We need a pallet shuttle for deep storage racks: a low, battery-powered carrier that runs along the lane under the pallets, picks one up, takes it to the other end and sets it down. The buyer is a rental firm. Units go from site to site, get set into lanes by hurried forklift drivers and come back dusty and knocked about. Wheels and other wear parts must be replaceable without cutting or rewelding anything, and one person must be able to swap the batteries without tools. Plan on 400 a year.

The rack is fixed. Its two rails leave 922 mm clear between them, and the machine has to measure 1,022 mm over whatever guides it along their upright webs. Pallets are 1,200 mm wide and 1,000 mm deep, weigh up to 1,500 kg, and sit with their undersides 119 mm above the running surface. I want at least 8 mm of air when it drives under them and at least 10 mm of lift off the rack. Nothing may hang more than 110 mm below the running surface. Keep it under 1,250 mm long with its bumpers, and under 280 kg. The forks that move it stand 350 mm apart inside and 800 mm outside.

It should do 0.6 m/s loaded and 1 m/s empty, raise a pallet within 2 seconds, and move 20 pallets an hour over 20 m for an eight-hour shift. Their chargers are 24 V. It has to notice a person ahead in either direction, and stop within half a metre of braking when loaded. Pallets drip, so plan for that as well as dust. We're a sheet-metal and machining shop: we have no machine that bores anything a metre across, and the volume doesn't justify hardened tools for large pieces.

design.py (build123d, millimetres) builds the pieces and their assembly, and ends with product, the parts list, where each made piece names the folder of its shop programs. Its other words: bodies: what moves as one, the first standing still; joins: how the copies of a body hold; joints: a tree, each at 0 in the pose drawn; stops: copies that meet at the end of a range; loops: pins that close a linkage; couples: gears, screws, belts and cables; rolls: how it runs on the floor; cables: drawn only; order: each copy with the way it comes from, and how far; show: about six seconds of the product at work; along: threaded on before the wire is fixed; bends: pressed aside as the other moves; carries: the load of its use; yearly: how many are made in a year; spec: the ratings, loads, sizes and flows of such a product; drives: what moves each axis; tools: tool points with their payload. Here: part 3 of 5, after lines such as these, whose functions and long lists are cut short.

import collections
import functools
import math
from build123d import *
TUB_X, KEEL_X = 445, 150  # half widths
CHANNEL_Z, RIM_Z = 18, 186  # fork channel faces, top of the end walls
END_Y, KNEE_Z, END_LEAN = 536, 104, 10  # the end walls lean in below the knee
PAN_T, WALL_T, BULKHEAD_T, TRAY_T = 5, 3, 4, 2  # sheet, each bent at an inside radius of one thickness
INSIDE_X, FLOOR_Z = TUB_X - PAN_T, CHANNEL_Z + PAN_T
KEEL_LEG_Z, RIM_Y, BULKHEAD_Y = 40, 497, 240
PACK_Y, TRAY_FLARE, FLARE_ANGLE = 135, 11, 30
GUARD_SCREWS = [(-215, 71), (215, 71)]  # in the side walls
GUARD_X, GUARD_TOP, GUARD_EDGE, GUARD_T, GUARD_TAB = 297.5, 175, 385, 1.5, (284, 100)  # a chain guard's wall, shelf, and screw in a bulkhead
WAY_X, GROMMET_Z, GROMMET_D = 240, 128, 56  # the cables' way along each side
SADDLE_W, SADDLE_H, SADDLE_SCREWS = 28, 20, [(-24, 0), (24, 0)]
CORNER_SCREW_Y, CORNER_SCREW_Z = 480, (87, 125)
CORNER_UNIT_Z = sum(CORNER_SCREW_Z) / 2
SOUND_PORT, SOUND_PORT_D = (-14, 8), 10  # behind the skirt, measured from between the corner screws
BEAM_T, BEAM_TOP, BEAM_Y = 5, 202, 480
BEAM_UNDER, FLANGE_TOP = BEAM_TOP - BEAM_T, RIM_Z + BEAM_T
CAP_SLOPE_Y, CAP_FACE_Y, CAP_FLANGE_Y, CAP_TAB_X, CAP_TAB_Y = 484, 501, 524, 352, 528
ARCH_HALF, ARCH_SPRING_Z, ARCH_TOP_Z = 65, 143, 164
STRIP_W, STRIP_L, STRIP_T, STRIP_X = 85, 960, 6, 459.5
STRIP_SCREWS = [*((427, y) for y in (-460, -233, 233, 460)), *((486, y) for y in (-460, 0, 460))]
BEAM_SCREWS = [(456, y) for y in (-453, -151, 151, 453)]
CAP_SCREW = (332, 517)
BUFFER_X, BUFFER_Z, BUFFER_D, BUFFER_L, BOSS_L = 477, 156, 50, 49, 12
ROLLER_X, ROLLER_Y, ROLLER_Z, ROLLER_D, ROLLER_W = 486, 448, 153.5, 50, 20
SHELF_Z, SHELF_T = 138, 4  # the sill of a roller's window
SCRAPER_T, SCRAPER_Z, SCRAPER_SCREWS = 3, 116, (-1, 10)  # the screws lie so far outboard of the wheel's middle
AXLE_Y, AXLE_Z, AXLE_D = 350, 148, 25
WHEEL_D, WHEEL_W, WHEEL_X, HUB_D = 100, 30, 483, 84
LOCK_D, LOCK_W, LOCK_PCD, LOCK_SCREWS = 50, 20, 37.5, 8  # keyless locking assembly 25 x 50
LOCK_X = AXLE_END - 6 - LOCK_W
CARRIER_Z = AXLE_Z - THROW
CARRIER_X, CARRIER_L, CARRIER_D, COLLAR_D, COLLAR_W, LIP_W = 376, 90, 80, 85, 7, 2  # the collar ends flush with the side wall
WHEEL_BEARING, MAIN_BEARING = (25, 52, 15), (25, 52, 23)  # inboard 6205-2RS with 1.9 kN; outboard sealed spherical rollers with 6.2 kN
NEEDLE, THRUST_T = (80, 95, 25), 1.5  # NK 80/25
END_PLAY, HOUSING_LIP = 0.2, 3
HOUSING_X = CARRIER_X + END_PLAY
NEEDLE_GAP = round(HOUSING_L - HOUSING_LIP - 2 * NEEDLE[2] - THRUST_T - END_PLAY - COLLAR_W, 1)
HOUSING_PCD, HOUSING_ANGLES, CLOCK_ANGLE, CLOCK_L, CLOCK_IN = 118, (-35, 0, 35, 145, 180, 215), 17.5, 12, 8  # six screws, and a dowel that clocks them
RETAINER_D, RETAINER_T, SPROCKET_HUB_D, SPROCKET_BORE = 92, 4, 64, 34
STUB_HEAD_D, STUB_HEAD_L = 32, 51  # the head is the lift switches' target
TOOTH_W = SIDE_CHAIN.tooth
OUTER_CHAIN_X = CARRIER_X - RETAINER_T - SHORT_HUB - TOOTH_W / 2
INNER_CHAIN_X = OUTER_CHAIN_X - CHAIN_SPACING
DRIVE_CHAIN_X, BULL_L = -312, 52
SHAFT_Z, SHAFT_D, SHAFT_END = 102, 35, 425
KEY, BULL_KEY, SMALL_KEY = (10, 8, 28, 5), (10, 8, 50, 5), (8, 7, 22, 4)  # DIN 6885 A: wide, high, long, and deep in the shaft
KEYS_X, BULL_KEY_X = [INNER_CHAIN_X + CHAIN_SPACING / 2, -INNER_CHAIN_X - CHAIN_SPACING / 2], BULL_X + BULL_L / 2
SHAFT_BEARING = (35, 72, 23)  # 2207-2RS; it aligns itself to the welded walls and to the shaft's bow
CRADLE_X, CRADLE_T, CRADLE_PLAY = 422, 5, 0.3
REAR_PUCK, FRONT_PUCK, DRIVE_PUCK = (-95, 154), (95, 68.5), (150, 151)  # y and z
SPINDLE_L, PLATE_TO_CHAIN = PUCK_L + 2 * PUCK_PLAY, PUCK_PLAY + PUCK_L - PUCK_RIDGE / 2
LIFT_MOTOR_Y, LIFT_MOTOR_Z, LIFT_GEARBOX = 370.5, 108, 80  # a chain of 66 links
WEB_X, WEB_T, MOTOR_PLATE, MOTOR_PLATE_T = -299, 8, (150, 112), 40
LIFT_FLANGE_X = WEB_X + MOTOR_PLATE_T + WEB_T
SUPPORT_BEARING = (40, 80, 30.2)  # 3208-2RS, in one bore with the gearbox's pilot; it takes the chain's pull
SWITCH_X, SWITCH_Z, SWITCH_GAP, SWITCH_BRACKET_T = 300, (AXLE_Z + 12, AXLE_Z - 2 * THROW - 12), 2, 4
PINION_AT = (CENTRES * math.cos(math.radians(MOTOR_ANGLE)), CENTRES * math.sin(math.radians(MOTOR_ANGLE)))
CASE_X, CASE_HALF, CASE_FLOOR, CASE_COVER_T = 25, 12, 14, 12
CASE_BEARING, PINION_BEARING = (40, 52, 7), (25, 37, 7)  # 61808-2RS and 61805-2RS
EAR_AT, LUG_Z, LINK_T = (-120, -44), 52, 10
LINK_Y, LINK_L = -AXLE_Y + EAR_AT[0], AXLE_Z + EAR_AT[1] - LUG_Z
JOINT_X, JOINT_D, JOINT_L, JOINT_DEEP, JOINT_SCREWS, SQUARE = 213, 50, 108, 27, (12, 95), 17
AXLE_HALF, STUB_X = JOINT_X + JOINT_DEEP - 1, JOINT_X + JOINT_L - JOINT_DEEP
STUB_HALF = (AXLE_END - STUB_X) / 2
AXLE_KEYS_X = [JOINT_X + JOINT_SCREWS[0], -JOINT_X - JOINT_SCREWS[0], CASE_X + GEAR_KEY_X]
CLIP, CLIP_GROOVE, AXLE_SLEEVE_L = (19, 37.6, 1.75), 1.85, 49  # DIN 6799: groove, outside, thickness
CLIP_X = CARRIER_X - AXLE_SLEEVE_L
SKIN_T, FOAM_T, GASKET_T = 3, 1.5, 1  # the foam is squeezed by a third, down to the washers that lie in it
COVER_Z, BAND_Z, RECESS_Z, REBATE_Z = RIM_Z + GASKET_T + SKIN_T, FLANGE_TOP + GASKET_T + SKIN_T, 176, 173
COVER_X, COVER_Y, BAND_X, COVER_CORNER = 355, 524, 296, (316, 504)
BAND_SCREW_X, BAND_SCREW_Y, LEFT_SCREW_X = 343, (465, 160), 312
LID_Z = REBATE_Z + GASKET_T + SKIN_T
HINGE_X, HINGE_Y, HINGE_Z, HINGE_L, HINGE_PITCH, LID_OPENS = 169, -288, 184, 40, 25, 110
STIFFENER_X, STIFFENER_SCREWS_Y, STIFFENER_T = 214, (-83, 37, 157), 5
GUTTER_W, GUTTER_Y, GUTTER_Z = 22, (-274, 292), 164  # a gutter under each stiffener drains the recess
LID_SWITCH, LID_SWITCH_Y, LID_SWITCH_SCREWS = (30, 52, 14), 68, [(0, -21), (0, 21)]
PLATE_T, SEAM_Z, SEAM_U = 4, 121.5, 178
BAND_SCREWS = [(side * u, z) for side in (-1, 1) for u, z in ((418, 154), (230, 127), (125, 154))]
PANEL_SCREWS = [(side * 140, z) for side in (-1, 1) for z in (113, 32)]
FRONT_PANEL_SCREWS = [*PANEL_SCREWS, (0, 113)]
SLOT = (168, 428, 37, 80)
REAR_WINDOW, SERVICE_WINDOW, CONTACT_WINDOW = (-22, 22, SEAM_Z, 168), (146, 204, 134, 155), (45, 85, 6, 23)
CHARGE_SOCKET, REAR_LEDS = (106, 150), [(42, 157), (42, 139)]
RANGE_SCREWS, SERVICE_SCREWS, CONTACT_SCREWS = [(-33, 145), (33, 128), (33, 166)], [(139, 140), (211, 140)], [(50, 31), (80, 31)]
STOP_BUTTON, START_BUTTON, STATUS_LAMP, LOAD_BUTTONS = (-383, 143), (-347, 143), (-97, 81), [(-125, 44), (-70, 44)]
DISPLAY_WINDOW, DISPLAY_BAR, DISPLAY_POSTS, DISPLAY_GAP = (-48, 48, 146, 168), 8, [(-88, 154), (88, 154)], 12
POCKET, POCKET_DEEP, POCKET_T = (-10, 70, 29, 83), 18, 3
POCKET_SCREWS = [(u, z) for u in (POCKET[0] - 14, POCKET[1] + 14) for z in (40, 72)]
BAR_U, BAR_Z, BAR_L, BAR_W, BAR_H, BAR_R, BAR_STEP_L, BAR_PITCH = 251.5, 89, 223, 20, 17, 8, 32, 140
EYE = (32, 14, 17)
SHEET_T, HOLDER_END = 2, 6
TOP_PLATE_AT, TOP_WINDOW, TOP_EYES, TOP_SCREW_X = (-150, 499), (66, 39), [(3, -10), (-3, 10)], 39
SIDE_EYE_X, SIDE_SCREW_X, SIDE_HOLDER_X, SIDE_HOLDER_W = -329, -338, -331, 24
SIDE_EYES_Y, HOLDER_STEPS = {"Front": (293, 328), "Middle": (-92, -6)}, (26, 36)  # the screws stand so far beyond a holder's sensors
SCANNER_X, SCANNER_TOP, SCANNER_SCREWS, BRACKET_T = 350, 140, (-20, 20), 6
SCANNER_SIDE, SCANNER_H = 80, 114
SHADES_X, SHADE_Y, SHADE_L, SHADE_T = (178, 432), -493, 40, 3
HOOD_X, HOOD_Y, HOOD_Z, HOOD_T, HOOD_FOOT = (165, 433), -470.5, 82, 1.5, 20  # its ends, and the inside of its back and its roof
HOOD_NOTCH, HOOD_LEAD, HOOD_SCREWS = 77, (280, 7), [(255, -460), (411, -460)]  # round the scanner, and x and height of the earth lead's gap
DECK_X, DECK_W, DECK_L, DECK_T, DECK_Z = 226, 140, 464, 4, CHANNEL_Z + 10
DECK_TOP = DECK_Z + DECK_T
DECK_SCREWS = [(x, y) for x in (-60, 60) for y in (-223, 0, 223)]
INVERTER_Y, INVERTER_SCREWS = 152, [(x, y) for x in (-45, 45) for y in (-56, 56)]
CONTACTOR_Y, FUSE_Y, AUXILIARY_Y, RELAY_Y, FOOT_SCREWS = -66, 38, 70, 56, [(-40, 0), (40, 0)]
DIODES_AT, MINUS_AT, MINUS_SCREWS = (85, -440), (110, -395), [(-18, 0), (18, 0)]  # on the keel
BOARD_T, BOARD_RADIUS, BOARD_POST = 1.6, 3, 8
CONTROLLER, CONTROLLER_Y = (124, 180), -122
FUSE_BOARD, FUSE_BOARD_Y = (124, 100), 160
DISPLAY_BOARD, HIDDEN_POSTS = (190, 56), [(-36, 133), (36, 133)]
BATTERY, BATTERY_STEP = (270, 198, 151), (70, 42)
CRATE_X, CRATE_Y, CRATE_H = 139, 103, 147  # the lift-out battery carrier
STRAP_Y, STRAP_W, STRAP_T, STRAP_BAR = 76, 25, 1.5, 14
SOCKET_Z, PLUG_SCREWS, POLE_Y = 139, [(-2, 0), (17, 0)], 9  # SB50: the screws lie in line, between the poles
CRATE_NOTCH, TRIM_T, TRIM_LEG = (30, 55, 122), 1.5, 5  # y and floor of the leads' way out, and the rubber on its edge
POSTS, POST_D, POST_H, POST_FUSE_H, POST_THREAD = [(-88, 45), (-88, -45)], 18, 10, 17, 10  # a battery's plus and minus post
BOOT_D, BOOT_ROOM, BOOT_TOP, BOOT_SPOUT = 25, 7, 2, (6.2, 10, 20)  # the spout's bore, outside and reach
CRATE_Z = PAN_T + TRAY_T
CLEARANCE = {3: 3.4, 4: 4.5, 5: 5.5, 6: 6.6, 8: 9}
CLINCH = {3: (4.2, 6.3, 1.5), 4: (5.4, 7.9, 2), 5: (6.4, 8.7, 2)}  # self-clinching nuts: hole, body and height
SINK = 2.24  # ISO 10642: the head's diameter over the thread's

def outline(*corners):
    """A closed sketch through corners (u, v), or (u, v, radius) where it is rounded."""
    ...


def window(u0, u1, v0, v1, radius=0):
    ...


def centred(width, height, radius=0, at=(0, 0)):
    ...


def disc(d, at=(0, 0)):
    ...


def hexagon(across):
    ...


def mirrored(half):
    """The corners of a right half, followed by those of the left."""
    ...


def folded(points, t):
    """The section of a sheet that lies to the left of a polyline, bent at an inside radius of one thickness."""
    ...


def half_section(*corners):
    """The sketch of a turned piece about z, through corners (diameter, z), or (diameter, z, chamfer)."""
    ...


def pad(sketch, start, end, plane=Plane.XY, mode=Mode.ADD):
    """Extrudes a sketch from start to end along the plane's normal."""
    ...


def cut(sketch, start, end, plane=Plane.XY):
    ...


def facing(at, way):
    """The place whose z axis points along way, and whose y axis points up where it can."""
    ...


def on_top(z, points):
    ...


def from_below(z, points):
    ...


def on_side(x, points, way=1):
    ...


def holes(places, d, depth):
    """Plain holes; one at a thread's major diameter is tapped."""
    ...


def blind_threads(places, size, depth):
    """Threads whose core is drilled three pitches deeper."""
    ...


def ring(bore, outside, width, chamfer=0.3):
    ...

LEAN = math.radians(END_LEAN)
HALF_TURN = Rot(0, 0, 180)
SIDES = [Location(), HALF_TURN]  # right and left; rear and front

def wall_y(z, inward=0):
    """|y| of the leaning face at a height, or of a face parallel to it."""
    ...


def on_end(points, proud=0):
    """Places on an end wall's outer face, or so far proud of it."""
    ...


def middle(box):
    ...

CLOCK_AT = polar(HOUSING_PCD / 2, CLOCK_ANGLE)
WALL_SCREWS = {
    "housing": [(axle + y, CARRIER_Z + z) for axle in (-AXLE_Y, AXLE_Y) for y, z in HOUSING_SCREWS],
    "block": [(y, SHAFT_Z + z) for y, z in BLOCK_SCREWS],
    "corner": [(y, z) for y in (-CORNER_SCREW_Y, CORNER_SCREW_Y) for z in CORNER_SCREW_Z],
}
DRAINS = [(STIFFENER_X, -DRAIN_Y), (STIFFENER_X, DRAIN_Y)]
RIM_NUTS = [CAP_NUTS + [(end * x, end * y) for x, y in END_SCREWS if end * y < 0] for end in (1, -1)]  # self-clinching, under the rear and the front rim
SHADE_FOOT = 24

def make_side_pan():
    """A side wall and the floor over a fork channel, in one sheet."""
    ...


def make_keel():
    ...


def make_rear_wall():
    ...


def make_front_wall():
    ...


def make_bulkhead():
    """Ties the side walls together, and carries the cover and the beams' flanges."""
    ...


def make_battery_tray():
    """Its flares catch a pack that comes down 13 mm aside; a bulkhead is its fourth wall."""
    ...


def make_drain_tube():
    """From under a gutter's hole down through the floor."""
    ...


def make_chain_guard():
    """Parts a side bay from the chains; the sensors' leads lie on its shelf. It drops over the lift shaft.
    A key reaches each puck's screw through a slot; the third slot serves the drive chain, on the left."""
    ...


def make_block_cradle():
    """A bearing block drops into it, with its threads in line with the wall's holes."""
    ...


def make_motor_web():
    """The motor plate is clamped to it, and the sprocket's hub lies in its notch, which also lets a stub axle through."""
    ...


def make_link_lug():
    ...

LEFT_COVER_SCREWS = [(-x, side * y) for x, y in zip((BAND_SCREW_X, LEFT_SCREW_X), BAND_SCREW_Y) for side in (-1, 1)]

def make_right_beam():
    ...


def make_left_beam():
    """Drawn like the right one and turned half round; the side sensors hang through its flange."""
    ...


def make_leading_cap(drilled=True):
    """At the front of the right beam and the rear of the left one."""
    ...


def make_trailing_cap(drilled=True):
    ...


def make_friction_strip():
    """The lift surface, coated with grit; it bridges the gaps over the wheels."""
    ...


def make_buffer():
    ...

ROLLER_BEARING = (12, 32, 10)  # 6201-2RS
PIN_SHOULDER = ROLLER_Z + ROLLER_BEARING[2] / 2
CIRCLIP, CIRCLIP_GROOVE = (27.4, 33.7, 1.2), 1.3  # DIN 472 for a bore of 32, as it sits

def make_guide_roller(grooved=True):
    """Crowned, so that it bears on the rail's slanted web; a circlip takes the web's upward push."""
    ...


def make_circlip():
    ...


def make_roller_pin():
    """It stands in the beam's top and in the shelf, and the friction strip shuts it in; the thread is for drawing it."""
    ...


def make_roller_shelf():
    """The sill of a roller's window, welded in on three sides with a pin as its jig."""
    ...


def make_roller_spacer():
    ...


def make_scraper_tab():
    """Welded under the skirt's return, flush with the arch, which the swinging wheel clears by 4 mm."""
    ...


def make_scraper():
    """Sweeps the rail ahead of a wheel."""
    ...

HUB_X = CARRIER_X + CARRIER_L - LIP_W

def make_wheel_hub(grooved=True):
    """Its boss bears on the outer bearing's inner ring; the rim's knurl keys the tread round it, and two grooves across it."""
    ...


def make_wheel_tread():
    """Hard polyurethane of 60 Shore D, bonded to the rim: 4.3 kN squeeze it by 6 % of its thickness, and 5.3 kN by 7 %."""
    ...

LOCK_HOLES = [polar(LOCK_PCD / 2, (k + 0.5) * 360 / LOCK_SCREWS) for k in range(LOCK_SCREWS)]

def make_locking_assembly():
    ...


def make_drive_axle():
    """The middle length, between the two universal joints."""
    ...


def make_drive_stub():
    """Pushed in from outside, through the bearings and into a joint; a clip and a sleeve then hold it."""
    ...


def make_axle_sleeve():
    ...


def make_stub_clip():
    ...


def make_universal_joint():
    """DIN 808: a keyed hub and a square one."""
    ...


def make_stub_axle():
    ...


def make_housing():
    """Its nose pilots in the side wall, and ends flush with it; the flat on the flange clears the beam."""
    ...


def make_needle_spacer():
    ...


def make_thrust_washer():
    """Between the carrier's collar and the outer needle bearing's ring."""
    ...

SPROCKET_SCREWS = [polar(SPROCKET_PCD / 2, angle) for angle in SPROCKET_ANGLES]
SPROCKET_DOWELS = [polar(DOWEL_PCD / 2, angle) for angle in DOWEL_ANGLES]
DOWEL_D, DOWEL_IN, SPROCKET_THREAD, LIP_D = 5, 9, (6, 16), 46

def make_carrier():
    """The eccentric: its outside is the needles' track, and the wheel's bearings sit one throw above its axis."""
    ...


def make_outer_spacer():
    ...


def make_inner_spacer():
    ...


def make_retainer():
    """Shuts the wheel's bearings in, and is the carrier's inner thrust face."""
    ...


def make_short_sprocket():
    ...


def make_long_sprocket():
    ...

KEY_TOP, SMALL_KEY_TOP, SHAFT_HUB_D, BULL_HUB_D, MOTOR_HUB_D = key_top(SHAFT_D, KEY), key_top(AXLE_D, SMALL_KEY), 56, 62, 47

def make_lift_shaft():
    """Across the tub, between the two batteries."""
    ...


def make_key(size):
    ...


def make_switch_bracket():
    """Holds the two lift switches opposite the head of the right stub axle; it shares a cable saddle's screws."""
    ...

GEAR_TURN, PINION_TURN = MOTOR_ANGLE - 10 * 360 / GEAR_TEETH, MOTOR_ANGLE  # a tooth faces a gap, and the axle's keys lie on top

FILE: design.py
def pane(box):
    """Red acrylic, bonded behind a band in the wall's opening."""
    with BuildPart() as part:
        pad(centred(box[1] - box[0] + 5, box[3] - box[2] + 5, 2), -WALL_T, 0)
    return part.part


def make_rear_pane():
    return pane(REAR_WINDOW)


def make_front_pane():
    return pane(DISPLAY_WINDOW)


def about(points, centre):
    """Points of an end wall, measured on its face from centre."""
    stretch = 1 if centre[1] > KNEE_Z else 1 / math.cos(LEAN)
    return [(u - centre[0], (z - centre[1]) * stretch) for u, z in points]


def make_pocket():
    """The back of the rectangular recess in the front panel."""
    half, high = (POCKET[1] - POCKET[0]) / 2 + 1, (POCKET[3] - POCKET[2]) / 2 + 3
    with BuildPart() as pocket:
        pad(folded([(half + 22, 0), (half, 0), (half, -POCKET_DEEP), (-half, -POCKET_DEEP), (-half, 0), (-half - 22, 0)], POCKET_T), -high, high, Plane.XZ)
        holes(on_top(0, about(POCKET_SCREWS, middle(POCKET))), 3, POCKET_T)
    return pocket.part


BAR_STEP, BAR_HOLES, BAR_THREAD = PLATE_T + 0.2, [(-BAR_PITCH / 2, 0), (BAR_PITCH / 2, 0)], (5, 10.5)


def bar_outline():
    return centred(BAR_L, BAR_W, BAR_W / 2)


def make_front_bar():
    """A bumper; its stepped end lies over the panel."""
    with BuildPart() as bar:
        pad(bar_outline(), 0, BAR_H)
        fillet(bar.edges().group_by(Axis.Z)[-1], BAR_R)
        cut(window(-BAR_L / 2, BAR_STEP_L - BAR_L / 2, -BAR_W, BAR_W), 0, BAR_STEP)
        blind_threads(from_below(0, BAR_HOLES), *BAR_THREAD)
    return bar.part


def panel_device(thread, bezel, proud, cap, deep):
    """A button, lamp or socket for a round hole, with the plate's face at z = 0."""
    with BuildPart() as device:
        revolve(half_section((0, -deep), (thread - 2, -deep), (thread - 2, -16), (thread, -16), (thread, 0), (bezel, 0), (bezel, proud, 1), (cap + 2, proud), (cap + 2, proud - 1.2),
                             (cap, proud - 1.2), (cap, proud + 0.5, 0.8), (0, proud + 0.5)), Axis.Z)
    return device.part


BUTTON_DEEP, STOP_DEEP, LAMP_DEEP = 38, 48, 26


def make_button():
    return panel_device(22, 29, 3, 19, BUTTON_DEEP)


def make_stop_button():
    """Its latch lies between the cap and the contacts."""
    return panel_device(22, 29, 3, 19, STOP_DEEP)


def make_lamp():
    return panel_device(14, 18, 2.5, 9, LAMP_DEEP)


def make_charge_socket():
    with BuildPart() as socket:
        add(panel_device(22, 29, 3, 9, BUTTON_DEEP))
        holes(on_top(4, [(0, 0)]), 5.5, 14)
    return socket.part


def make_ring_nut(thread):
    return ring(thread, thread + 6, 5, 0.5)


def make_led():
    with BuildPart() as led:
        revolve(half_section((0, -14), (5, -14), (5, 0), (6.5, 0), (6.5, 1.5, 1), (0, 1.5)), Axis.Z)
    return led.part


RANGE_AT, RANGE_DEEP = middle(REAR_WINDOW), 28


def make_range_sensor():
    """Looks back along the lane through the rear pane."""
    with BuildPart() as sensor:
        pad(centred(76, 52, 4, (0, 2)), -8, 0)
        pad(centred(52, 48, 4, (0, 2)), -RANGE_DEEP, -8)
        holes(on_top(0, [(-10, 0), (10, 0)]), 16, 2)
        holes(on_top(0, about(RANGE_SCREWS, RANGE_AT)), 3, 8)
    return sensor.part


def make_service_socket():
    with BuildPart() as socket:
        pad(centred(82, 25, 2), -8, 0)
        pad(centred(56, 22, 2), -22, -8)
        for u in (-18, 0, 18):
            cut(centred(9, 9, 1, (u, 3)), -12, 0)
        holes(on_top(0, about(SERVICE_SCREWS, middle(SERVICE_WINDOW))), 3, 8)
    return socket.part


def make_charge_contacts():
    """Two pads for the charging station, flush with the rear panel."""
    with BuildPart() as contacts:
        pad(window(-22, 22, -7, 23, 2), -14, 0)
        pad(centred(39, 14, 1.5), 0, WALL_T + PLATE_T - 2)
        for u in (-10, 10):
            pad(centred(14, 10, 3, (u, 0)), 0, WALL_T + PLATE_T)
        holes(on_top(0, about(CONTACT_SCREWS, middle(CONTACT_WINDOW))), 3, 8)
    return contacts.part


# ======================================================================== sensors

EYE_HEAD, LENS = (EYE[0] - 2, EYE[1] - 2), (16, 8)
EYE_LEAD = -10  # where the lead leaves a sensor's lower edge, downward or sideways


def make_eye():
    """Its shoulders lie at z = 0, under the sheet whose window its head fills."""
    with BuildPart() as eye:
        pad(centred(*EYE[:2], 1), -EYE[2], 0)
        pad(centred(*EYE_HEAD, 1), 0, SHEET_T)
        cut(centred(*LENS, 1), SHEET_T - 1, SHEET_T)
    return eye.part


def make_eye_lens():
    with BuildPart() as lens:
        pad(centred(*LENS, 1), SHEET_T - 1, SHEET_T)
    return lens.part


def eye_holder(eyes, screws, width, downward=False):
    """A hat section that holds sensors up against their windows."""
    half, end = max(eyes)[0] + EYE[0] / 2 + SHEET_T, max(screws)[0] + HOLDER_END
    with BuildPart() as holder:
        pad(folded([(end, 0), (half, 0), (half, -EYE[2]), (-half, -EYE[2]), (-half, 0), (-end, 0)], SHEET_T), -width / 2, width / 2, Plane.XZ)
        if downward:
            holes(on_top(-EYE[2], [(u + EYE_LEAD, v) for u, v in eyes]), 6.5, SHEET_T)
        holes(on_top(0, screws), CLINCH[3][0], SHEET_T)
    return holder.part


TOP_SCREWS = [(-TOP_SCREW_X, 0), (TOP_SCREW_X, 0)]
SIDE_GROUPS = [SIDE_EYES_Y["Front"], *((y,) for y in SIDE_EYES_Y["Middle"])]  # the sensors of each holder
QUARTER_TURN = Rot(0, 0, 90)


def screws_beside(ys):
    return [*(ys[0] - step for step in HOLDER_STEPS[::-1]), *(ys[-1] + step for step in HOLDER_STEPS)]


SIDE_EYES = [Pos(SIDE_EYE_X, y) * QUARTER_TURN for ys in SIDE_GROUPS for y in ys]
SIDE_SCREWS = [(SIDE_SCREW_X, y) for ys in SIDE_GROUPS for y in screws_beside(ys)]


def side_holder(ys):
    along = [y - sum(ys) / len(ys) for y in ys]
    return eye_holder([(u, SIDE_HOLDER_X - SIDE_EYE_X) for u in along], [(u, SIDE_HOLDER_X - SIDE_SCREW_X) for u in screws_beside(along)], SIDE_HOLDER_W)


def make_top_holder():
    return eye_holder(TOP_EYES, TOP_SCREWS, TOP_WINDOW[1], downward=True)


def make_front_holder():
    return side_holder(SIDE_GROUPS[0])


def make_middle_holder():
    return side_holder(SIDE_GROUPS[1])


def eye_window():
    return centred(EYE_HEAD[0] + 0.4, EYE_HEAD[1] + 0.4, 1)


def make_top_plate():
    with BuildPart() as plate:
        pad(centred(2 * TOP_SCREW_X + 14, TOP_WINDOW[1] + 6, 4), 0, SHEET_T)
        for place in on_top(0, TOP_EYES):
            cut(place * eye_window(), 0, SHEET_T)
        holes(on_top(SHEET_T, TOP_SCREWS), CLEARANCE[3], SHEET_T)
    return plate.part


def make_sensor_strip():
    """Lies on the cover's left band, and carries four sensors that find the pallet's blocks."""
    outer, inner, end = -COVER_X - 2, SIDE_EYE_X + 9, BAND_SCREW_Y[0] + 12
    with BuildPart() as strip:
        pad(outline((outer, -end, 3), (inner - 14, -end, 3), (inner, 22 - end, 3), (inner, end - 32, 3), (inner - 20, end, 3), (outer, end, 3)), 0, SHEET_T)
        for place in SIDE_EYES:
            cut(place * eye_window(), 0, SHEET_T)
        holes(on_top(SHEET_T, SIDE_SCREWS), CLEARANCE[3], SHEET_T)
        holes(on_top(SHEET_T, LEFT_COVER_SCREWS[:2]), CLEARANCE[5], SHEET_T)
    return strip.part


RAIL_SENSOR_L, SWITCH_L = 60, 45


def make_barrel_sensor(length):  # M12 x 1, with its face at z = 0
    with BuildPart() as sensor:
        revolve(half_section((0, -length), (10, -length), (10, 8 - length), (12, 8 - length), (12, 0, 0.5), (0, 0)), Axis.Z)
    return sensor.part


def make_scanner():
    """A laser scanner, hung upside down so that its hood looks out of the slot."""
    with BuildPart() as scanner:
        pad(centred(SCANNER_SIDE, SCANNER_SIDE, 8), -55, 0)
        revolve(half_section((0, -55), (76, -55), (66, 10 - SCANNER_H), (72, 10 - SCANNER_H), (72, -SCANNER_H, 2), (0, -SCANNER_H)), Axis.Z)
        holes(on_top(0, [(x, 0) for x in SCANNER_SCREWS]), 4, 9)
    return scanner.part


def make_scanner_bracket():
    top = SCANNER_TOP + BRACKET_T
    with BuildPart() as bracket:
        pad(folded([(INSIDE_X, SLOT[2]), (INSIDE_X, top), (SCANNER_X - 32, top)], BRACKET_T), -25, 25, Plane.XZ)
        holes(on_side(INSIDE_X, [(0, z) for z in CORNER_SCREW_Z]), 6, BRACKET_T)
        holes(on_top(top, [(SCANNER_X + x, 0) for x in SCANNER_SCREWS]), CLEARANCE[4], BRACKET_T)
    return bracket.part


def make_scanner_shade():
    """Stands at each end of the slot, and keeps the rack's uprights out of the scanner's field."""
    with BuildPart() as shade:
        pad(folded([(-SHADE_FOOT, 0), (0, 0), (0, SLOT[3] - FLOOR_Z - 2)], SHADE_T), -SHADE_L / 2, SHADE_L / 2, Plane.XZ)
        holes(on_top(SHADE_T, [(9 - SHADE_FOOT, 0)]), CLEARANCE[5], SHADE_T)
    return shade.part


def make_scanner_hood():
    """Shuts the drives off from the slot, and leaves no gap over 8 mm. It is matt black, and lies behind and above the scanner's field."""
    (inner, outer), relief, top, half = HOOD_X, 3 * HOOD_T, HOOD_Z + HOOD_T, HOOD_NOTCH / 2
    front, toe, heel = 0.5 - wall_y(HOOD_Z - relief, WALL_T), 0.5 - wall_y(FLOOR_Z, WALL_T), HOOD_Y + HOOD_FOOT
    with BuildPart() as hood:
        pad(folded([(front, HOOD_Z), (HOOD_Y, HOOD_Z), (HOOD_Y, FLOOR_Z), (heel, FLOOR_Z)], HOOD_T), inner + relief, outer, Plane.YZ)
        pad(folded([(inner, FLOOR_Z), (inner, HOOD_Z), (inner + 2 * relief, HOOD_Z)], HOOD_T), relief - HOOD_Y, -front, Plane.XZ)
        cut(outline((front, FLOOR_Z), (toe, FLOOR_Z), (front, HOOD_Z - relief)), inner - HOOD_T, inner, Plane.YZ)
        cut(window(SCANNER_X - half, SCANNER_X + half, -CORNER_SCREW_Y - half, -AXLE_Y, half), FLOOR_Z, top)
        cut(window(HOOD_LEAD[0], SCANNER_X, HOOD_Y, heel), FLOOR_Z, FLOOR_Z + HOOD_LEAD[1])
        holes(on_top(FLOOR_Z + HOOD_T, HOOD_SCREWS), CLEARANCE[5], HOOD_T)
    return hood.part


CORNER_UNIT_HOLES = [(0, z - CORNER_UNIT_Z) for z in CORNER_SCREW_Z]


def make_radio():
    with BuildPart() as radio:
        pad(centred(66, 80, 5), -28, 0)
        holes(on_top(0, CORNER_UNIT_HOLES), 6, 13)
    return radio.part


def make_sounder():
    """It sounds through the side wall, into the beam, which is open at the wheel and the roller."""
    with BuildPart() as sounder:
        pad(centred(50, 62, 10), -14, 0)
        pad(disc(44), -32, -14)
        holes(on_top(0, [SOUND_PORT]), SOUND_PORT_D, 8)
        holes(on_top(0, CORNER_UNIT_HOLES), 6, 13)
    return sounder.part


def make_antenna():
    with BuildPart() as antenna:
        revolve(half_section((0, 0), (44, 0), (44, -12, 3), (0, -12)), Axis.Z)
        holes(on_top(0, [(0, 0)]), 4, 8)
    return antenna.part


# ======================================================================== electrics

def board_holes(size):
    return [(x * (size[0] / 2 - 5), y * (size[1] / 2 - 5)) for x in (-1, 0, 1) for y in (-1, 1)]


def moved(points, y):
    return [(u, v + y) for u, v in points]


POWER_DECK_SCREWS = moved(INVERTER_SCREWS, -INVERTER_Y) + moved(INVERTER_SCREWS, INVERTER_Y) + [point for y in (CONTACTOR_Y, FUSE_Y, AUXILIARY_Y) for point in moved(FOOT_SCREWS, y)]
BOARD_POSTS = moved(board_holes(CONTROLLER), CONTROLLER_Y) + moved(board_holes(FUSE_BOARD), FUSE_BOARD_Y)


def deck(threads, standoffs=()):
    """An aluminium plate on standoffs over a side bay's floor."""
    with BuildPart() as plate:
        pad(centred(DECK_W, DECK_L, 5), 0, DECK_T)
        holes(on_top(DECK_T, DECK_SCREWS), CLEARANCE[5], DECK_T)
        holes(on_top(DECK_T, threads), 4, DECK_T)
        if standoffs:
            holes(on_top(DECK_T, standoffs), 4.2, DECK_T)
    return plate.part


def make_power_deck():
    return deck(POWER_DECK_SCREWS)


def make_control_deck():
    return deck(moved(FOOT_SCREWS, RELAY_Y), BOARD_POSTS)


FOOT_T, INVERTER_H, CONTACTOR_H, FUSE_H, RELAY_H, DIODES_H, STUD_H = 4, 40, 46, 20, 45, 18, 8
INVERTER_STUDS = {"plus": (-30, -34), "minus": (30, -34), "U": (-18, 30), "V": (0, 30), "W": (18, 30)}
INVERTER_PLUGS = {"feedback": (-38, 5), "bus": (38, 5), "stop": (0, -8)}
POWER_STUDS, COIL_PLUG = [(-18, 0), (18, 0)], (0, -13)
DIODE_STUDS = {"contacts": (-20, 0), "socket": (0, 0), "out": (20, 0)}


def deck_unit(foot, body, height, screws, studs=(), plugs=()):
    """A bought box on a flanged foot, with covered terminal studs and keyed sockets on top."""
    with BuildPart() as unit:
        pad(centred(*foot, 4), 0, FOOT_T)
        pad(centred(*body, 4), FOOT_T, height)
        for at in studs:
            pad(hexagon(10).moved(Pos(*at)), height, height + STUD_H)
        for at in plugs:
            pad(centred(22, 12, 2, at), height, height + STUD_H)
        holes(on_top(FOOT_T, screws), CLEARANCE[4], FOOT_T)
    return unit.part


def make_inverter():
    return deck_unit((110, 124), (110, 98), INVERTER_H, INVERTER_SCREWS, INVERTER_STUDS.values(), INVERTER_PLUGS.values())


def make_contactor():
    return deck_unit((94, 40), (64, 40), CONTACTOR_H, FOOT_SCREWS, POWER_STUDS, [COIL_PLUG])


def make_fuse_holder():
    return deck_unit((94, 28), (64, 28), FUSE_H, FOOT_SCREWS, POWER_STUDS)


def make_charge_diodes():
    """They keep both inlets dead; the keel takes their 5 W."""
    return deck_unit((94, 30), (64, 30), DIODES_H, FOOT_SCREWS, DIODE_STUDS.values())


def make_minus_post():
    """An insulated stud, where the minus leads of both inlets meet."""
    return deck_unit((48, 24), (24, 24), DIODES_H, MINUS_SCREWS, [(0, 0)])


def in_rows(pitch, rows):
    """Where named sockets lie, evenly spaced in rows {y: names}."""
    return {name: ((k - (len(names) - 1) / 2) * pitch, y) for y, names in rows.items() for k, name in enumerate(names) if name}


RELAY_PLUGS = in_rows(24, {
    -24: ["coil", "controller", "rear scanner"], -8: ["encoder", None, "front scanner"], 8: ["travel", "lid", "reset"], 24: ["lift", "supply", "stop"]})
CONTROLLER_PLUGS = in_rows(14.5, {
    -76: ["left lamp", "sounder", "range", "upper LED", "lower LED", "service", "right lamp"],
    56: ["supply", "safety", "display", "radio", "lowered", "lifted", "right rail"],
    76: ["travel", "pallet 1", "pallet 2", "pallet 3", "pallet 4", "left rail", "lift"]})
FUSE_BOARD_PLUGS = in_rows(22, {-34: ["battery", "safety", "controller"], 34: ["charge", None, "start"]})
DISPLAY_PLUGS = in_rows(14.5, {-21: ["lamp 3", "lamp 1", "start", None, "load 1", "status", "load 2", "bus", None, "pallet 5", "pallet 6", "lamp 2"]})


def make_safety_relay():
    return deck_unit((94, 66), (72, 66), RELAY_H, FOOT_SCREWS, plugs=RELAY_PLUGS.values())


def board(size, mounts):
    with BuildPart() as part:
        pad(centred(*size, BOARD_RADIUS), 0, BOARD_T)
        holes(on_top(BOARD_T, mounts), 3.2, BOARD_T)
    return part.part


def make_controller_board():
    return board(CONTROLLER, board_holes(CONTROLLER))


def make_fuse_board():
    return board(FUSE_BOARD, board_holes(FUSE_BOARD))


DISPLAY_AT = (0, DISPLAY_POSTS[0][1])
DISPLAY_HOLES = about(DISPLAY_POSTS + HIDDEN_POSTS, DISPLAY_AT)


def make_display_board():
    return board(DISPLAY_BOARD, DISPLAY_HOLES)


SOCKET = Plane((-CRATE_X, 0, SOCKET_Z), x_dir=(0, 1, 0), z_dir=(-1, 0, 0)).location  # on edge, outside a crate's left wall


def crate_notch(margin=0):
    near, far, floor = CRATE_NOTCH
    return window(near - margin, far + margin, floor - margin, CRATE_H + 20, 5 + margin)


def make_battery_crate():
    """A battery lifts out in it, by two straps; its leads reach the socket through the notch."""
    side, end, relief = [(CRATE_X, 0), (CRATE_X, CRATE_H)], [(CRATE_Y, 0), (CRATE_Y, 45)], 3 * TRAY_T
    with BuildPart() as crate:
        for wall, half, plane in ((side, CRATE_Y - relief, Plane.XZ), (end, CRATE_X - relief, Plane.YZ)):
            pad(folded([*((-u, z) for u, z in wall[::-1]), *wall], TRAY_T), -half, half, plane)
        for y in (-STRAP_Y, STRAP_Y):
            cut(centred(STRAP_W + 1, 5, 0.5, (y, CRATE_H - STRAP_BAR - 2.5)), -CRATE_X, CRATE_X, Plane.YZ)
        cut(crate_notch(), -CRATE_X, 0, Plane.YZ)
        holes([SOCKET * Pos(*at) for at in PLUG_SCREWS], CLINCH[3][0], TRAY_T)
    return crate.part


def make_edge_trim():
    """Clips on to the edge of the crate's notch, and keeps the leads off the steel."""
    outside, inside = -CRATE_X - TRIM_T, TRAY_T - CRATE_X + TRIM_T
    with BuildPart() as trim:
        pad(crate_notch(TRIM_LEG) - crate_notch(-TRIM_T), outside, inside, Plane.YZ)
        cut(crate_notch(TRIM_LEG) - crate_notch(), 0.1 - CRATE_X, TRAY_T - 0.1 - CRATE_X, Plane.YZ)
        cut(window(0, CRATE_Y, CRATE_H, 2 * CRATE_H), outside, inside, Plane.YZ)
    return trim.part


def make_battery_strap():
    """Its slack lies in the battery's step, where a hand gets under it; drawn up, it stands 80 mm over the pack."""
    bar, top, step = CRATE_X - TRAY_T / 2, TRAY_T + BATTERY[2] + 0.2, BATTERY_STEP[0] - BATTERY[0] / 2
    low, eye = top - BATTERY_STEP[1] + 4, CRATE_H + 0.1
    with BuildPart() as strap:
        pad(folded([(-bar, eye), (10 - bar, eye), (26 - bar, low), (step - 22, low), (step - 4, top), (bar - STRAP_T / 2, top), (bar - STRAP_T / 2, eye + 0.5)], STRAP_T), -STRAP_W / 2, STRAP_W / 2, Plane.XZ)
        for x in (-bar, bar):
            inside = (TRAY_T + 0.2, STRAP_BAR + 0.2)
            middle_of_bar = (x, CRATE_H - STRAP_BAR / 2)
            pad(centred(*(size + 2 * STRAP_T for size in inside), STRAP_T, middle_of_bar) - centred(*inside, 0, middle_of_bar), -STRAP_W / 2, STRAP_W / 2, Plane.XZ)
    return strap.part


TERMINAL_TOP = BATTERY[2] - BATTERY_STEP[1] + POST_H


def make_battery():
    with BuildPart() as battery:
        pad(centred(*BATTERY[:2], 6), 0, BATTERY[2])
        cut(window(-BATTERY[0], BATTERY_STEP[0] - BATTERY[0] / 2, -BATTERY[1], BATTERY[1]), BATTERY[2] - BATTERY_STEP[1], BATTERY[2])
        for at in POSTS:
            pad(disc(POST_D, at), TERMINAL_TOP - POST_H, TERMINAL_TOP)
        holes(on_top(TERMINAL_TOP, POSTS), 6, POST_THREAD)
    return battery.part


def make_terminal_fuse():
    """Screws into the plus post, so that no lead of a pack is unfused."""
    with BuildPart() as fuse:
        revolve(half_section((0, 2 - POST_THREAD), (6, 2 - POST_THREAD, 0.6), (6, 0), (POST_D, 0), (POST_D, POST_FUSE_H, 0.5), (0, POST_FUSE_H)), Axis.Z)
        holes(on_top(POST_FUSE_H, [(0, 0)]), 6, POST_THREAD)
    return fuse.part


def make_terminal_boot(skirt):
    """Pushed down over a post and its lug, which lies at z = 0; the lead leaves through the spout, along x."""
    bore, outside, reach = BOOT_SPOUT
    with BuildPart() as boot:
        revolve(half_section((0, -skirt), (BOOT_D, -skirt), (BOOT_D, BOOT_ROOM + BOOT_TOP, 2), (0, BOOT_ROOM + BOOT_TOP)), Axis.Z)
        pad(disc(outside, (0, 3)), 0, reach, Plane.YZ)
        cut(disc(POST_D - 0.4), -skirt, BOOT_ROOM)
        cut(disc(bore, (0, 3)), 0, reach, Plane.YZ)
    return boot.part


PLUG_W, PLUG_H, SOCKET_BACK, SOCKET_FACE, PLUG_BACK = 37, 16, 24, -22, -48


def plug_tongue():
    """With a detent bead on each edge."""
    edge = PLUG_W / 2 - 1.5
    half = [(SOCKET_FACE, edge), (SOCKET_FACE + 10, edge), (SOCKET_FACE + 11, edge + 0.4), (SOCKET_FACE + 14, edge)]
    return outline(*half, *((x, -y) for x, y in half[::-1]))


def make_battery_socket():
    with BuildPart() as socket:
        pad(window(SOCKET_FACE, SOCKET_BACK, -PLUG_W / 2, PLUG_W / 2, 1), 0, PLUG_H)
        cut(plug_tongue(), 3, PLUG_H - 3)
        holes(on_top(PLUG_H, PLUG_SCREWS), CLEARANCE[3], PLUG_H)
    return socket.part


def make_battery_plug():
    with BuildPart() as plug:
        pad(window(PLUG_BACK, SOCKET_FACE, -PLUG_W / 2, PLUG_W / 2, 1), 0, PLUG_H)
        pad(plug_tongue(), 3, PLUG_H - 3)
    return plug.part


def make_cable_saddle():
    """Holds a bundle to the floor, under the axle or the lift gearmotor."""
    half = [(SADDLE_W / 2 + 16, 0), (SADDLE_W / 2 + 16, WALL_T), (SADDLE_W / 2 + WALL_T, WALL_T), (SADDLE_W / 2 + WALL_T, SADDLE_H + WALL_T, 4)]
    with BuildPart() as saddle:
        pad(outline(*mirrored(half)) - window(-SADDLE_W / 2, SADDLE_W / 2, -SADDLE_H, SADDLE_H, 1.5), -7, 7, Plane.XZ)
        holes(on_top(WALL_T, SADDLE_SCREWS), CLEARANCE[5], WALL_T)
    return saddle.part


def make_grommet():
    inner, outer = GROMMET_D - 8, GROMMET_D + 6
    with BuildPart() as grommet:
        revolve(half_section((inner, -2.5, 1), (outer, -2.5, 1), (outer, 0), (GROMMET_D, 0), (GROMMET_D, BULKHEAD_T), (outer, BULKHEAD_T), (outer, BULKHEAD_T + 2.5, 1), (inner, BULKHEAD_T + 2.5, 1)), Axis.Z)
    return grommet.part


# ======================================================================== standard parts

@functools.cache
def make_screw(standard, d, length):
    """A screw with its socket; z = 0 is the face that bears, or the top of a countersunk head."""
    tip = [(0, -length), (d, -length, min(0.12 * d, 0.6))]
    with BuildPart() as screw:
        if standard == "ISO4762":
            head = {3: 5.5, 4: 7, 5: 8.5, 6: 10, 8: 13}[d]
            revolve(half_section(*tip, (d, 0), (head, 0), (head, d, 0.1 * d), (0, d)), Axis.Z)
            cut(hexagon({3: 2.5, 4: 3, 5: 4, 6: 5, 8: 6}[d]), 0.45 * d, d)
        elif standard == "ISO10642":
            revolve(half_section(*tip, (d, (1 - SINK) * d / 2), (SINK * d, 0), (0, 0)), Axis.Z)
            cut(hexagon({3: 2, 4: 2.5, 5: 3, 6: 4}[d]), -0.44 * d, 0)
        elif standard == "ISO4026":
            revolve(half_section(*tip, (d, 0), (0, 0)), Axis.Z)
            cut(hexagon(d / 2), -0.52 * d, 0)
        else:  # ISO7380
            head, high = {6: 10.5}.get(d, 1.9 * d), 0.55 * d
            rim = 0.15 * high
            revolve(half_section(*tip, (d, 0), (0, 0)), Axis.Z)
            with BuildSketch(Plane.XZ):
                with BuildLine():
                    Polyline((0.22 * head, high), (0, high), (0, 0), (head / 2, 0), (head / 2, rim))
                    SagittaArc((0.22 * head, high), (head / 2, rim), 0.04 * head)
                make_face()
            revolve(axis=Axis.Z)
            cut(hexagon({3: 2, 4: 2.5, 5: 3, 6: 4}[d]), 0.3 * high, high)
    return screw.part


def make_hex(across, height, bore):
    """A nut or a spacer."""
    with BuildPart() as part:
        pad(hexagon(across), 0, height)
        revolve(half_section((bore, 0), (across, 0), (1.2 * across, 0.06 * across), (1.2 * across, height - 0.06 * across), (across, height), (bore, height)), Axis.Z, mode=Mode.INTERSECT)
    return part.part

def make_tube(bore, outside, height):
    """A washer or a self-clinching standoff."""
    with BuildPart() as part:
        pad(disc(outside), 0, height)
        cut(disc(bore), 0, height)
    return part.part


def make_clinch_nut(size):
    shank, body, height = CLINCH[size]
    with BuildPart() as nut:
        revolve(half_section((size, -0.9), (shank, -0.9), (shank, 0), (body, 0), (body, height), (size, height)), Axis.Z)
    return nut.part


def make_dowel(d, length):
    with BuildPart() as dowel:
        revolve(half_section((0, 0), (d, 0, 0.1 * d), (d, length, 0.1 * d), (0, length)), Axis.Z)
    return dowel.part


def make_bearing(bore, outside, width):
    """The inner and the outer ring of a sealed bearing."""
    split = bore + 0.32 * (outside - bore)
    return ring(bore, split, width), ring(split + 0.1, outside, width)


# ======================================================================== assembly

# Screws go in with medium threadlocker; those through ABS have a dry nylon patch, and those of the locking assemblies are oiled and torqued.
SCREWS = {  # name: standard, thread, length
    "Wall screw": ("ISO10642", 6, 16), "Corner screw": ("ISO10642", 6, 12), "Block screw": ("ISO10642", 6, 16), "Guard screw": ("ISO10642", 5, 10), "Strip screw": ("ISO10642", 5, 10),
    "Band screw": ("ISO10642", 5, 10), "Panel screw": ("ISO10642", 4, 10), "Fitting screw": ("ISO10642", 3, 8), "Pocket screw": ("ISO10642", 3, 6), "Post screw": ("ISO10642", 3, 12),
    "Beam screw": ("ISO4762", 6, 10), "Lock screw": ("ISO4762", 6, 18), "Short sprocket screw": ("ISO4762", 6, 30), "Long sprocket screw": ("ISO4762", 6, 55),
    "Puck screw": ("ISO4762", 6, 30), "Lift flange screw": ("ISO4762", 8, 45), "Web screw": ("ISO4762", 8, 50), "Travel flange screw": ("ISO4762", 5, 18),
    "Case screw": ("ISO4762", 5, 22), "Bar screw": ("ISO4762", 5, 12), "Scanner screw": ("ISO4762", 4, 12), "Foot screw": ("ISO4762", 4, 8), "Socket screw": ("ISO4762", 3, 20),
    "Cover screw": ("ISO7380", 5, 10), "Cap screw": ("ISO7380", 5, 12), "Saddle screw": ("ISO7380", 5, 8), "Bracket screw": ("ISO7380", 5, 12), "Shade screw": ("ISO7380", 5, 8), "Earth screw": ("ISO7380", 5, 6),
    "Deck screw": ("ISO7380", 5, 10), "Sensor strip screw": ("ISO7380", 5, 12), "Tab screw": ("ISO7380", 5, 6), "Filler screw": ("ISO7380", 6, 10), "Switch screw": ("ISO7380", 4, 8),
    "Pinion screw": ("ISO7380", 5, 20), "Scraper screw": ("ISO7380", 4, 6), "Hinge screw": ("ISO7380", 4, 6), "Antenna screw": ("ISO7380", 4, 8),
    "Stiffener screw": ("ISO7380", 3, 8), "Catch screw": ("ISO7380", 3, 6), "Board screw": ("ISO7380", 3, 6), "Set screw": ("ISO4026", 6, 8),
    "Top sensor screw": ("ISO7380", 3, 10), "Side sensor screw": ("ISO7380", 3, 6), "Joint screw": ("ISO4026", 6, 8), "Gear screw": ("ISO4026", 5, 6), "Diode screw": ("ISO4762", 4, 8),
    "Actuator screw": ("ISO10642", 3, 6), "Hood screw": ("ISO7380", 5, 6), "Terminal screw": ("ISO7380", 6, 8),
}
REAR, FRONT = SIDES
RIGHT, LEFT = SIDES
OUT = (1, 0, 0)
CASE = facing((CASE_X, -AXLE_Y, AXLE_Z), OUT)
AXLE = Pos(0, -AXLE_Y, AXLE_Z) * Rot(GEAR_TURN - 90, 0, 0)
LINK_X = CASE_X + CASE_HALF
TRAVEL_MOTOR = CASE * Pos(*PINION_AT, -CASE_HALF - CASE_FLOOR)
LIFT_MOTOR = facing((LIFT_FLANGE_X, LIFT_MOTOR_Y, LIFT_MOTOR_Z), (-1, 0, 0))
POWER_DECK, CONTROL_DECK = Pos(-DECK_X, 0, DECK_TOP), Pos(DECK_X, 0, DECK_TOP)
DISPLAY = FRONT * on_end([DISPLAY_AT], -WALL_T - DISPLAY_GAP - BOARD_T)[0]
TOP_PLATE = Pos(*TOP_PLATE_AT, RIM_Z - WALL_T - SHEET_T)
PACKS = [Pos(0, y, CRATE_Z) for y in (-PACK_Y, PACK_Y)]
PLUS_LUG, MINUS_LUG = Pos(*POSTS[0], TRAY_T + TERMINAL_TOP + POST_FUSE_H) * HALF_TURN, Pos(*POSTS[1], TRAY_T + TERMINAL_TOP) * QUARTER_TURN  # in a pack, with x along the lead
DIODES, LID_SWITCH_AT = Pos(*DIODES_AT, PAN_T), Pos(STIFFENER_X, LID_SWITCH_Y, GUTTER_Z - SKIN_T)
ACTUATOR_AT, MINUS_POST = Pos(STIFFENER_X, LID_SWITCH_Y, LID_Z - SKIN_T - STIFFENER_T), Pos(*MINUS_AT, PAN_T)
HINGES = on_top(HINGE_Z, [(HINGE_X, HINGE_Y), (-HINGE_X, HINGE_Y)])
NEEDLE_X = (HOUSING_X + HOUSING_LIP, HOUSING_X + HOUSING_LIP + NEEDLE[2] + NEEDLE_GAP)
SWITCH_FACE = CARRIER_X - STUB_HEAD_L - SWITCH_GAP
SIDE_HOLDERS = [Pos(SIDE_HOLDER_X, sum(ys) / len(ys), BAND_Z) * QUARTER_TURN for ys in SIDE_GROUPS]
EYES = [TOP_PLATE * place for place in on_top(0, TOP_EYES)] + [Pos(0, 0, BAND_Z) * place for place in SIDE_EYES]
SCANNERS = [side * Pos(SCANNER_X, -CORNER_SCREW_Y, SCANNER_TOP) for side in SIDES]
SADDLES = on_top(FLOOR_Z, [(WAY_X, -AXLE_Y), (-WAY_X, -AXLE_Y), (-WAY_X, AXLE_Y)]) + [Pos(WAY_X, AXLE_Y, FLOOR_Z + SWITCH_BRACKET_T)]
INVERTERS = [POWER_DECK * side * Pos(0, INVERTER_Y) for side in SIDES[::-1]]  # travel, lift
CORNER_UNIT = facing((INSIDE_X, CORNER_SCREW_Y, CORNER_UNIT_Z), OUT)
CHAIN_PLANES = [(OUTER_CHAIN_X, REAR_PUCK), (INNER_CHAIN_X, FRONT_PUCK), (-OUTER_CHAIN_X, FRONT_PUCK), (-INNER_CHAIN_X, REAR_PUCK), (DRIVE_CHAIN_X, DRIVE_PUCK)]


def within(frames, places):
    """Each place in each frame."""
    return [frame * place for frame in frames for place in places]


def both_sides(*places):
    return within(SIDES, places)


def corners(*xs, z=CARRIER_Z):
    """On the wheel units' axes, facing out: right rear, right front, left front, left rear."""
    return both_sides(*(facing((x, y, z), OUT) for y in (-AXLE_Y, AXLE_Y) for x in xs))


def wheels(*xs):
    return corners(*xs, z=AXLE_Z)


def rollers(z):
    return both_sides(Pos(ROLLER_X, -ROLLER_Y, z), Pos(ROLLER_X, ROLLER_Y, z))


def on_shaft(x):
    return facing((x, 0, SHAFT_Z), OUT)


def on_axle(x):
    """Right and left on the driven axle, facing out and turned with it."""
    return within([AXLE], both_sides(facing((x, 0, 0), OUT)))


def tensioners(inboard, z=None):
    """On the pucks' axes, or at a height, facing in, so far from the plates: the four corners' chains, then the drive chain."""
    return [facing((x + math.copysign(1, x) * (PLATE_TO_CHAIN - inboard), y, height if z is None else z), (-math.copysign(1, x), 0, 0)) for x, (y, height) in CHAIN_PLANES]


def scrapers(rear, front):
    """Both lie the same way round, with their slanted edge under the skirt; rear and front are steps outward from the arch."""
    return both_sides(*(facing((WHEEL_X, end * (AXLE_Y + ARCH_HALF + step), SCRAPER_Z), (0, -1, 0)) for end, step in ((-1, rear), (1, front))))


def inside_end(end, points, deep=0):
    return within([end], on_end(points, -WALL_T - deep))


def on_plate(end, points):
    return within([end], on_end(points, PLATE_T))


def copies(piece, places):
    return [place * piece for place in places]


if __name__ == "__main__":
    screw = {name: make_screw(*size) for name, size in SCREWS.items()}
    wheel_inner, wheel_outer = make_bearing(*WHEEL_BEARING)
    main_inner, main_outer = make_bearing(*MAIN_BEARING)
    roller_inner, roller_outer = make_bearing(*ROLLER_BEARING)
    shaft_inner, shaft_outer = make_bearing(SHAFT_D - 0.01, *SHAFT_BEARING[1:])  # ISO 492: the bore lies under its size
    case_inner, case_outer = make_bearing(*CASE_BEARING)
    pinion_inner, pinion_outer = make_bearing(*PINION_BEARING)
    support_inner, support_outer = make_bearing(*SUPPORT_BEARING)
    clinch_nut = {size: make_clinch_nut(size) for size in CLINCH}
    button, dowel, over = make_button(), make_dowel(DOWEL_D, 20), Rot(180, 0, 0)
    case_bearings = [CASE * Pos(0, 0, z) for z in (-CASE_HALF - CASE_BEARING[2], CASE_HALF)]
    pinion_bearings, support = within(case_bearings, [Pos(*PINION_AT)]), LIFT_MOTOR * Pos(0, 0, MOTOR_PLATE_T - SUPPORT_BEARING[2])
    sockets, fuse_holder = within(PACKS, [SOCKET]), make_fuse_holder()
    big_devices = [(REAR, [CHARGE_SOCKET]), (FRONT, [STOP_BUTTON, START_BUTTON, STATUS_LAMP, *LOAD_BUTTONS])]
    assembly = Compound(children=[
        # Tub
        Location() * make_keel(),  # Keel-1
        *copies(make_side_pan(), SIDES),  # Side pan
        REAR * make_rear_wall(),  # Rear wall-1
        FRONT * make_front_wall(),  # Front wall-1
        *copies(make_bulkhead(), both_sides(facing((0, -BULKHEAD_Y, 0), (0, -1, 0)))),  # Bulkhead
        *copies(make_battery_tray(), both_sides(Pos(0, PACK_Y, PAN_T))[::-1]),  # Battery tray
        *copies(make_drain_tube(), both_sides(*on_top(CHANNEL_Z, DRAINS))),  # Drain tube
        *copies(make_block_cradle(), both_sides(facing((CRADLE_X, 0, 0), OUT))),  # Block cradle
        facing((WEB_X, 0, 0), OUT) * make_motor_web(),  # Motor web-1
        facing((LINK_X - LINK_T, LINK_Y, LUG_Z), OUT) * make_link_lug(),  # Link lug-1
        Pos(SWITCH_X, AXLE_Y, FLOOR_Z) * make_switch_bracket(),  # Switch bracket-1
        *copies(make_cable_saddle(), SADDLES),  # Cable saddle
        *copies(screw["Saddle screw"], within(SADDLES[:3], on_top(WALL_T, SADDLE_SCREWS))),  # Saddle screw
        *copies(screw["Bracket screw"], within(SADDLES[3:], on_top(WALL_T, SADDLE_SCREWS))),  # Bracket screw
        *copies(make_tube(5, 7.1, DECK_Z - CHANNEL_Z), both_sides(*on_top(CHANNEL_Z, [(DECK_X + x, y) for x, y in DECK_SCREWS]))),  # Deck standoff
        *copies(clinch_nut[5], [end * place for end, points in zip(SIDES, RIM_NUTS) for place in from_below(RIM_Z - WALL_T, points)]),  # Rim nut
        *copies(clinch_nut[5], within(inside_end(REAR, BAND_SCREWS) + inside_end(FRONT, BAND_SCREWS), [over])),  # Band nut
        *copies(clinch_nut[4], within(inside_end(REAR, PANEL_SCREWS) + inside_end(FRONT, FRONT_PANEL_SCREWS), [over])),  # Panel nut
        *copies(make_grommet(), both_sides(*(facing((x, -BULKHEAD_Y, GROMMET_Z), (0, -1, 0)) for x in (-WAY_X, WAY_X)))),  # Grommet
        *copies(screw["Wall screw"], both_sides(*on_side(TUB_X, WALL_SCREWS["housing"]))),  # Wall screw
        *copies(screw["Corner screw"], both_sides(*on_side(TUB_X, WALL_SCREWS["corner"]))),  # Corner screw
        *copies(make_chain_guard(), SIDES),  # Chain guard
        *copies(clinch_nut[5], both_sides(*on_side(INSIDE_X - GUARD_T, GUARD_SCREWS, -1))),  # Guard nut
        *copies(screw["Guard screw"], both_sides(*on_side(TUB_X, GUARD_SCREWS))),  # Guard screw
        *copies(screw["Tab screw"], both_sides(*(facing((GUARD_TAB[0], end * (BULKHEAD_Y - GUARD_T), GUARD_TAB[1]), (0, -end, 0)) for end in (-1, 1)))),  # Tab screw
        # Beams
        RIGHT * make_right_beam(),  # Right beam-1
        LEFT * make_left_beam(),  # Left beam-1
        *copies(make_leading_cap(), SIDES),  # Leading cap
        *copies(make_trailing_cap(), SIDES),  # Trailing cap
        *copies(make_friction_strip(), both_sides(Pos(STRIP_X, 0, BEAM_TOP))),  # Friction strip
        *copies(screw["Strip screw"], both_sides(*on_top(BEAM_TOP + STRIP_T, STRIP_SCREWS))),  # Strip screw
        *copies(screw["Beam screw"], both_sides(*on_top(BEAM_TOP, BEAM_SCREWS))),  # Beam screw
        *copies(screw["Cap screw"], both_sides(*on_top(FLANGE_TOP, [(CAP_SCREW[0], -CAP_SCREW[1]), CAP_SCREW]))),  # Cap screw
        *copies(make_buffer(), both_sides(*(facing((BUFFER_X, end * CAP_FACE_Y, BUFFER_Z), (0, end, 0)) for end in (-1, 1)))),  # Buffer
        *copies(make_scraper_tab(), scrapers(SCRAPER_T, 0)),  # Scraper tab
        *copies(make_scraper(), scrapers(SCRAPER_T, 2 * SCRAPER_T)),  # Scraper
        *copies(screw["Scraper screw"], both_sides(*(facing((WHEEL_X + x, end * (AXLE_Y + ARCH_HALF + 2 * SCRAPER_T), SCRAPER_Z), (0, end, 0)) for end in (-1, 1) for x in SCRAPER_SCREWS))),  # Scraper screw
        *copies(make_guide_roller(), rollers(ROLLER_Z)),  # Guide roller
        *copies(make_roller_pin(), rollers(PIN_SHOULDER)),  # Roller pin
        *copies(roller_inner, rollers(PIN_SHOULDER - ROLLER_BEARING[2])),  # Roller bearing inner
        *copies(roller_outer, rollers(PIN_SHOULDER - ROLLER_BEARING[2])),  # Roller bearing outer
        *copies(make_circlip(), rollers(PIN_SHOULDER - ROLLER_BEARING[2] - CIRCLIP[2])),  # Circlip
        *copies(make_roller_shelf(), rollers(SHELF_Z)),  # Roller shelf
        *copies(make_roller_spacer(), rollers(SHELF_Z + SHELF_T)),  # Roller spacer
        # Wheel units
        *copies(make_housing(), corners(HOUSING_X)),  # Housing
        *copies(make_dowel(DOWEL_D, CLOCK_L), within(corners(INSIDE_X - CLOCK_IN), [Pos(*CLOCK_AT)])),  # Housing dowel
        *copies(ring(NEEDLE[0] + 0.04, *NEEDLE[1:]), corners(*NEEDLE_X)),  # Needle bearing
        *copies(make_needle_spacer(), corners(NEEDLE_X[0] + NEEDLE[2])),  # Needle spacer
        *copies(make_thrust_washer(), corners(NEEDLE_X[1] + NEEDLE[2])),  # Thrust washer
        *copies(ring(COLLAR_D, NEEDLE[1], COLLAR_W), corners(TUB_X - COLLAR_W)),  # Shaft seal
        *copies(make_carrier(), corners(CARRIER_X)),  # Carrier
        *copies(wheel_inner, wheels(CARRIER_X)),  # Wheel bearing inner
        *copies(wheel_outer, wheels(CARRIER_X)),  # Wheel bearing outer
        *copies(main_inner, wheels(HUB_X - MAIN_BEARING[2])),  # Main bearing inner
        *copies(main_outer, wheels(HUB_X - MAIN_BEARING[2])),  # Main bearing outer
        *copies(make_inner_spacer(), wheels(CARRIER_X + WHEEL_BEARING[2])),  # Inner spacer
        *copies(make_outer_spacer(), wheels(CARRIER_X + WHEEL_BEARING[2])),  # Outer spacer
        *copies(make_retainer(), corners(CARRIER_X)),  # Retainer
        *copies(dowel, within(corners(CARRIER_X), on_top(DOWEL_IN - 21, SPROCKET_DOWELS))),  # Sprocket dowel
        *copies(make_short_sprocket(), corners(CARRIER_X - RETAINER_T)[0::2]),  # Short sprocket
        *copies(make_long_sprocket(), corners(CARRIER_X - RETAINER_T)[1::2]),  # Long sprocket
        *copies(screw["Short sprocket screw"], within(corners(OUTER_CHAIN_X)[0::2], from_below(-TOOTH_W / 2, SPROCKET_SCREWS))),  # Short sprocket screw
        *copies(screw["Long sprocket screw"], within(corners(INNER_CHAIN_X)[1::2], from_below(-TOOTH_W / 2, SPROCKET_SCREWS))),  # Long sprocket screw
        AXLE * make_drive_axle(),  # Drive axle-1
        *copies(make_key(SMALL_KEY), within([AXLE], on_top(AXLE_D / 2 - SMALL_KEY[3], [(x, 0) for x in AXLE_KEYS_X]))),  # Axle key
        *copies(make_universal_joint(), on_axle(JOINT_X)),  # Universal joint
        *copies(screw["Joint screw"], within([AXLE], both_sides(*(Pos(JOINT_X + x, 0, seat_z + 8) for x, seat_z in zip(JOINT_SCREWS, (SMALL_KEY_TOP, SQUARE / 2)))))),  # Joint screw
        *copies(make_drive_stub(), on_axle(STUB_X + STUB_HALF)),  # Drive stub
        *copies(make_axle_sleeve(), on_axle(CLIP_X)),  # Axle sleeve
        *copies(make_stub_clip(), on_axle(CLIP_X - CLIP[2])),  # Stub clip
        *copies(make_stub_axle(), wheels(CARRIER_X)[1:3]),  # Stub axle
        *copies(make_wheel_hub(), wheels(HUB_X)),  # Wheel hub
        *copies(make_wheel_tread(), wheels(HUB_X)),  # Wheel tread
        *copies(make_locking_assembly(), wheels(LOCK_X)),  # Locking assembly
        *copies(screw["Lock screw"], within(wheels(LOCK_X), on_top(LOCK_W, LOCK_HOLES))),  # Lock screw
        # Lift drive
        Pos(0, 0, SHAFT_Z) * make_lift_shaft(),  # Lift shaft-1
        *copies(make_key(KEY), on_top(SHAFT_Z + SHAFT_D / 2 - KEY[3], [(x, 0) for x in KEYS_X])),  # Key
        Pos(BULL_KEY_X, 0, SHAFT_Z + SHAFT_D / 2 - BULL_KEY[3]) * make_key(BULL_KEY),  # Bull key-1
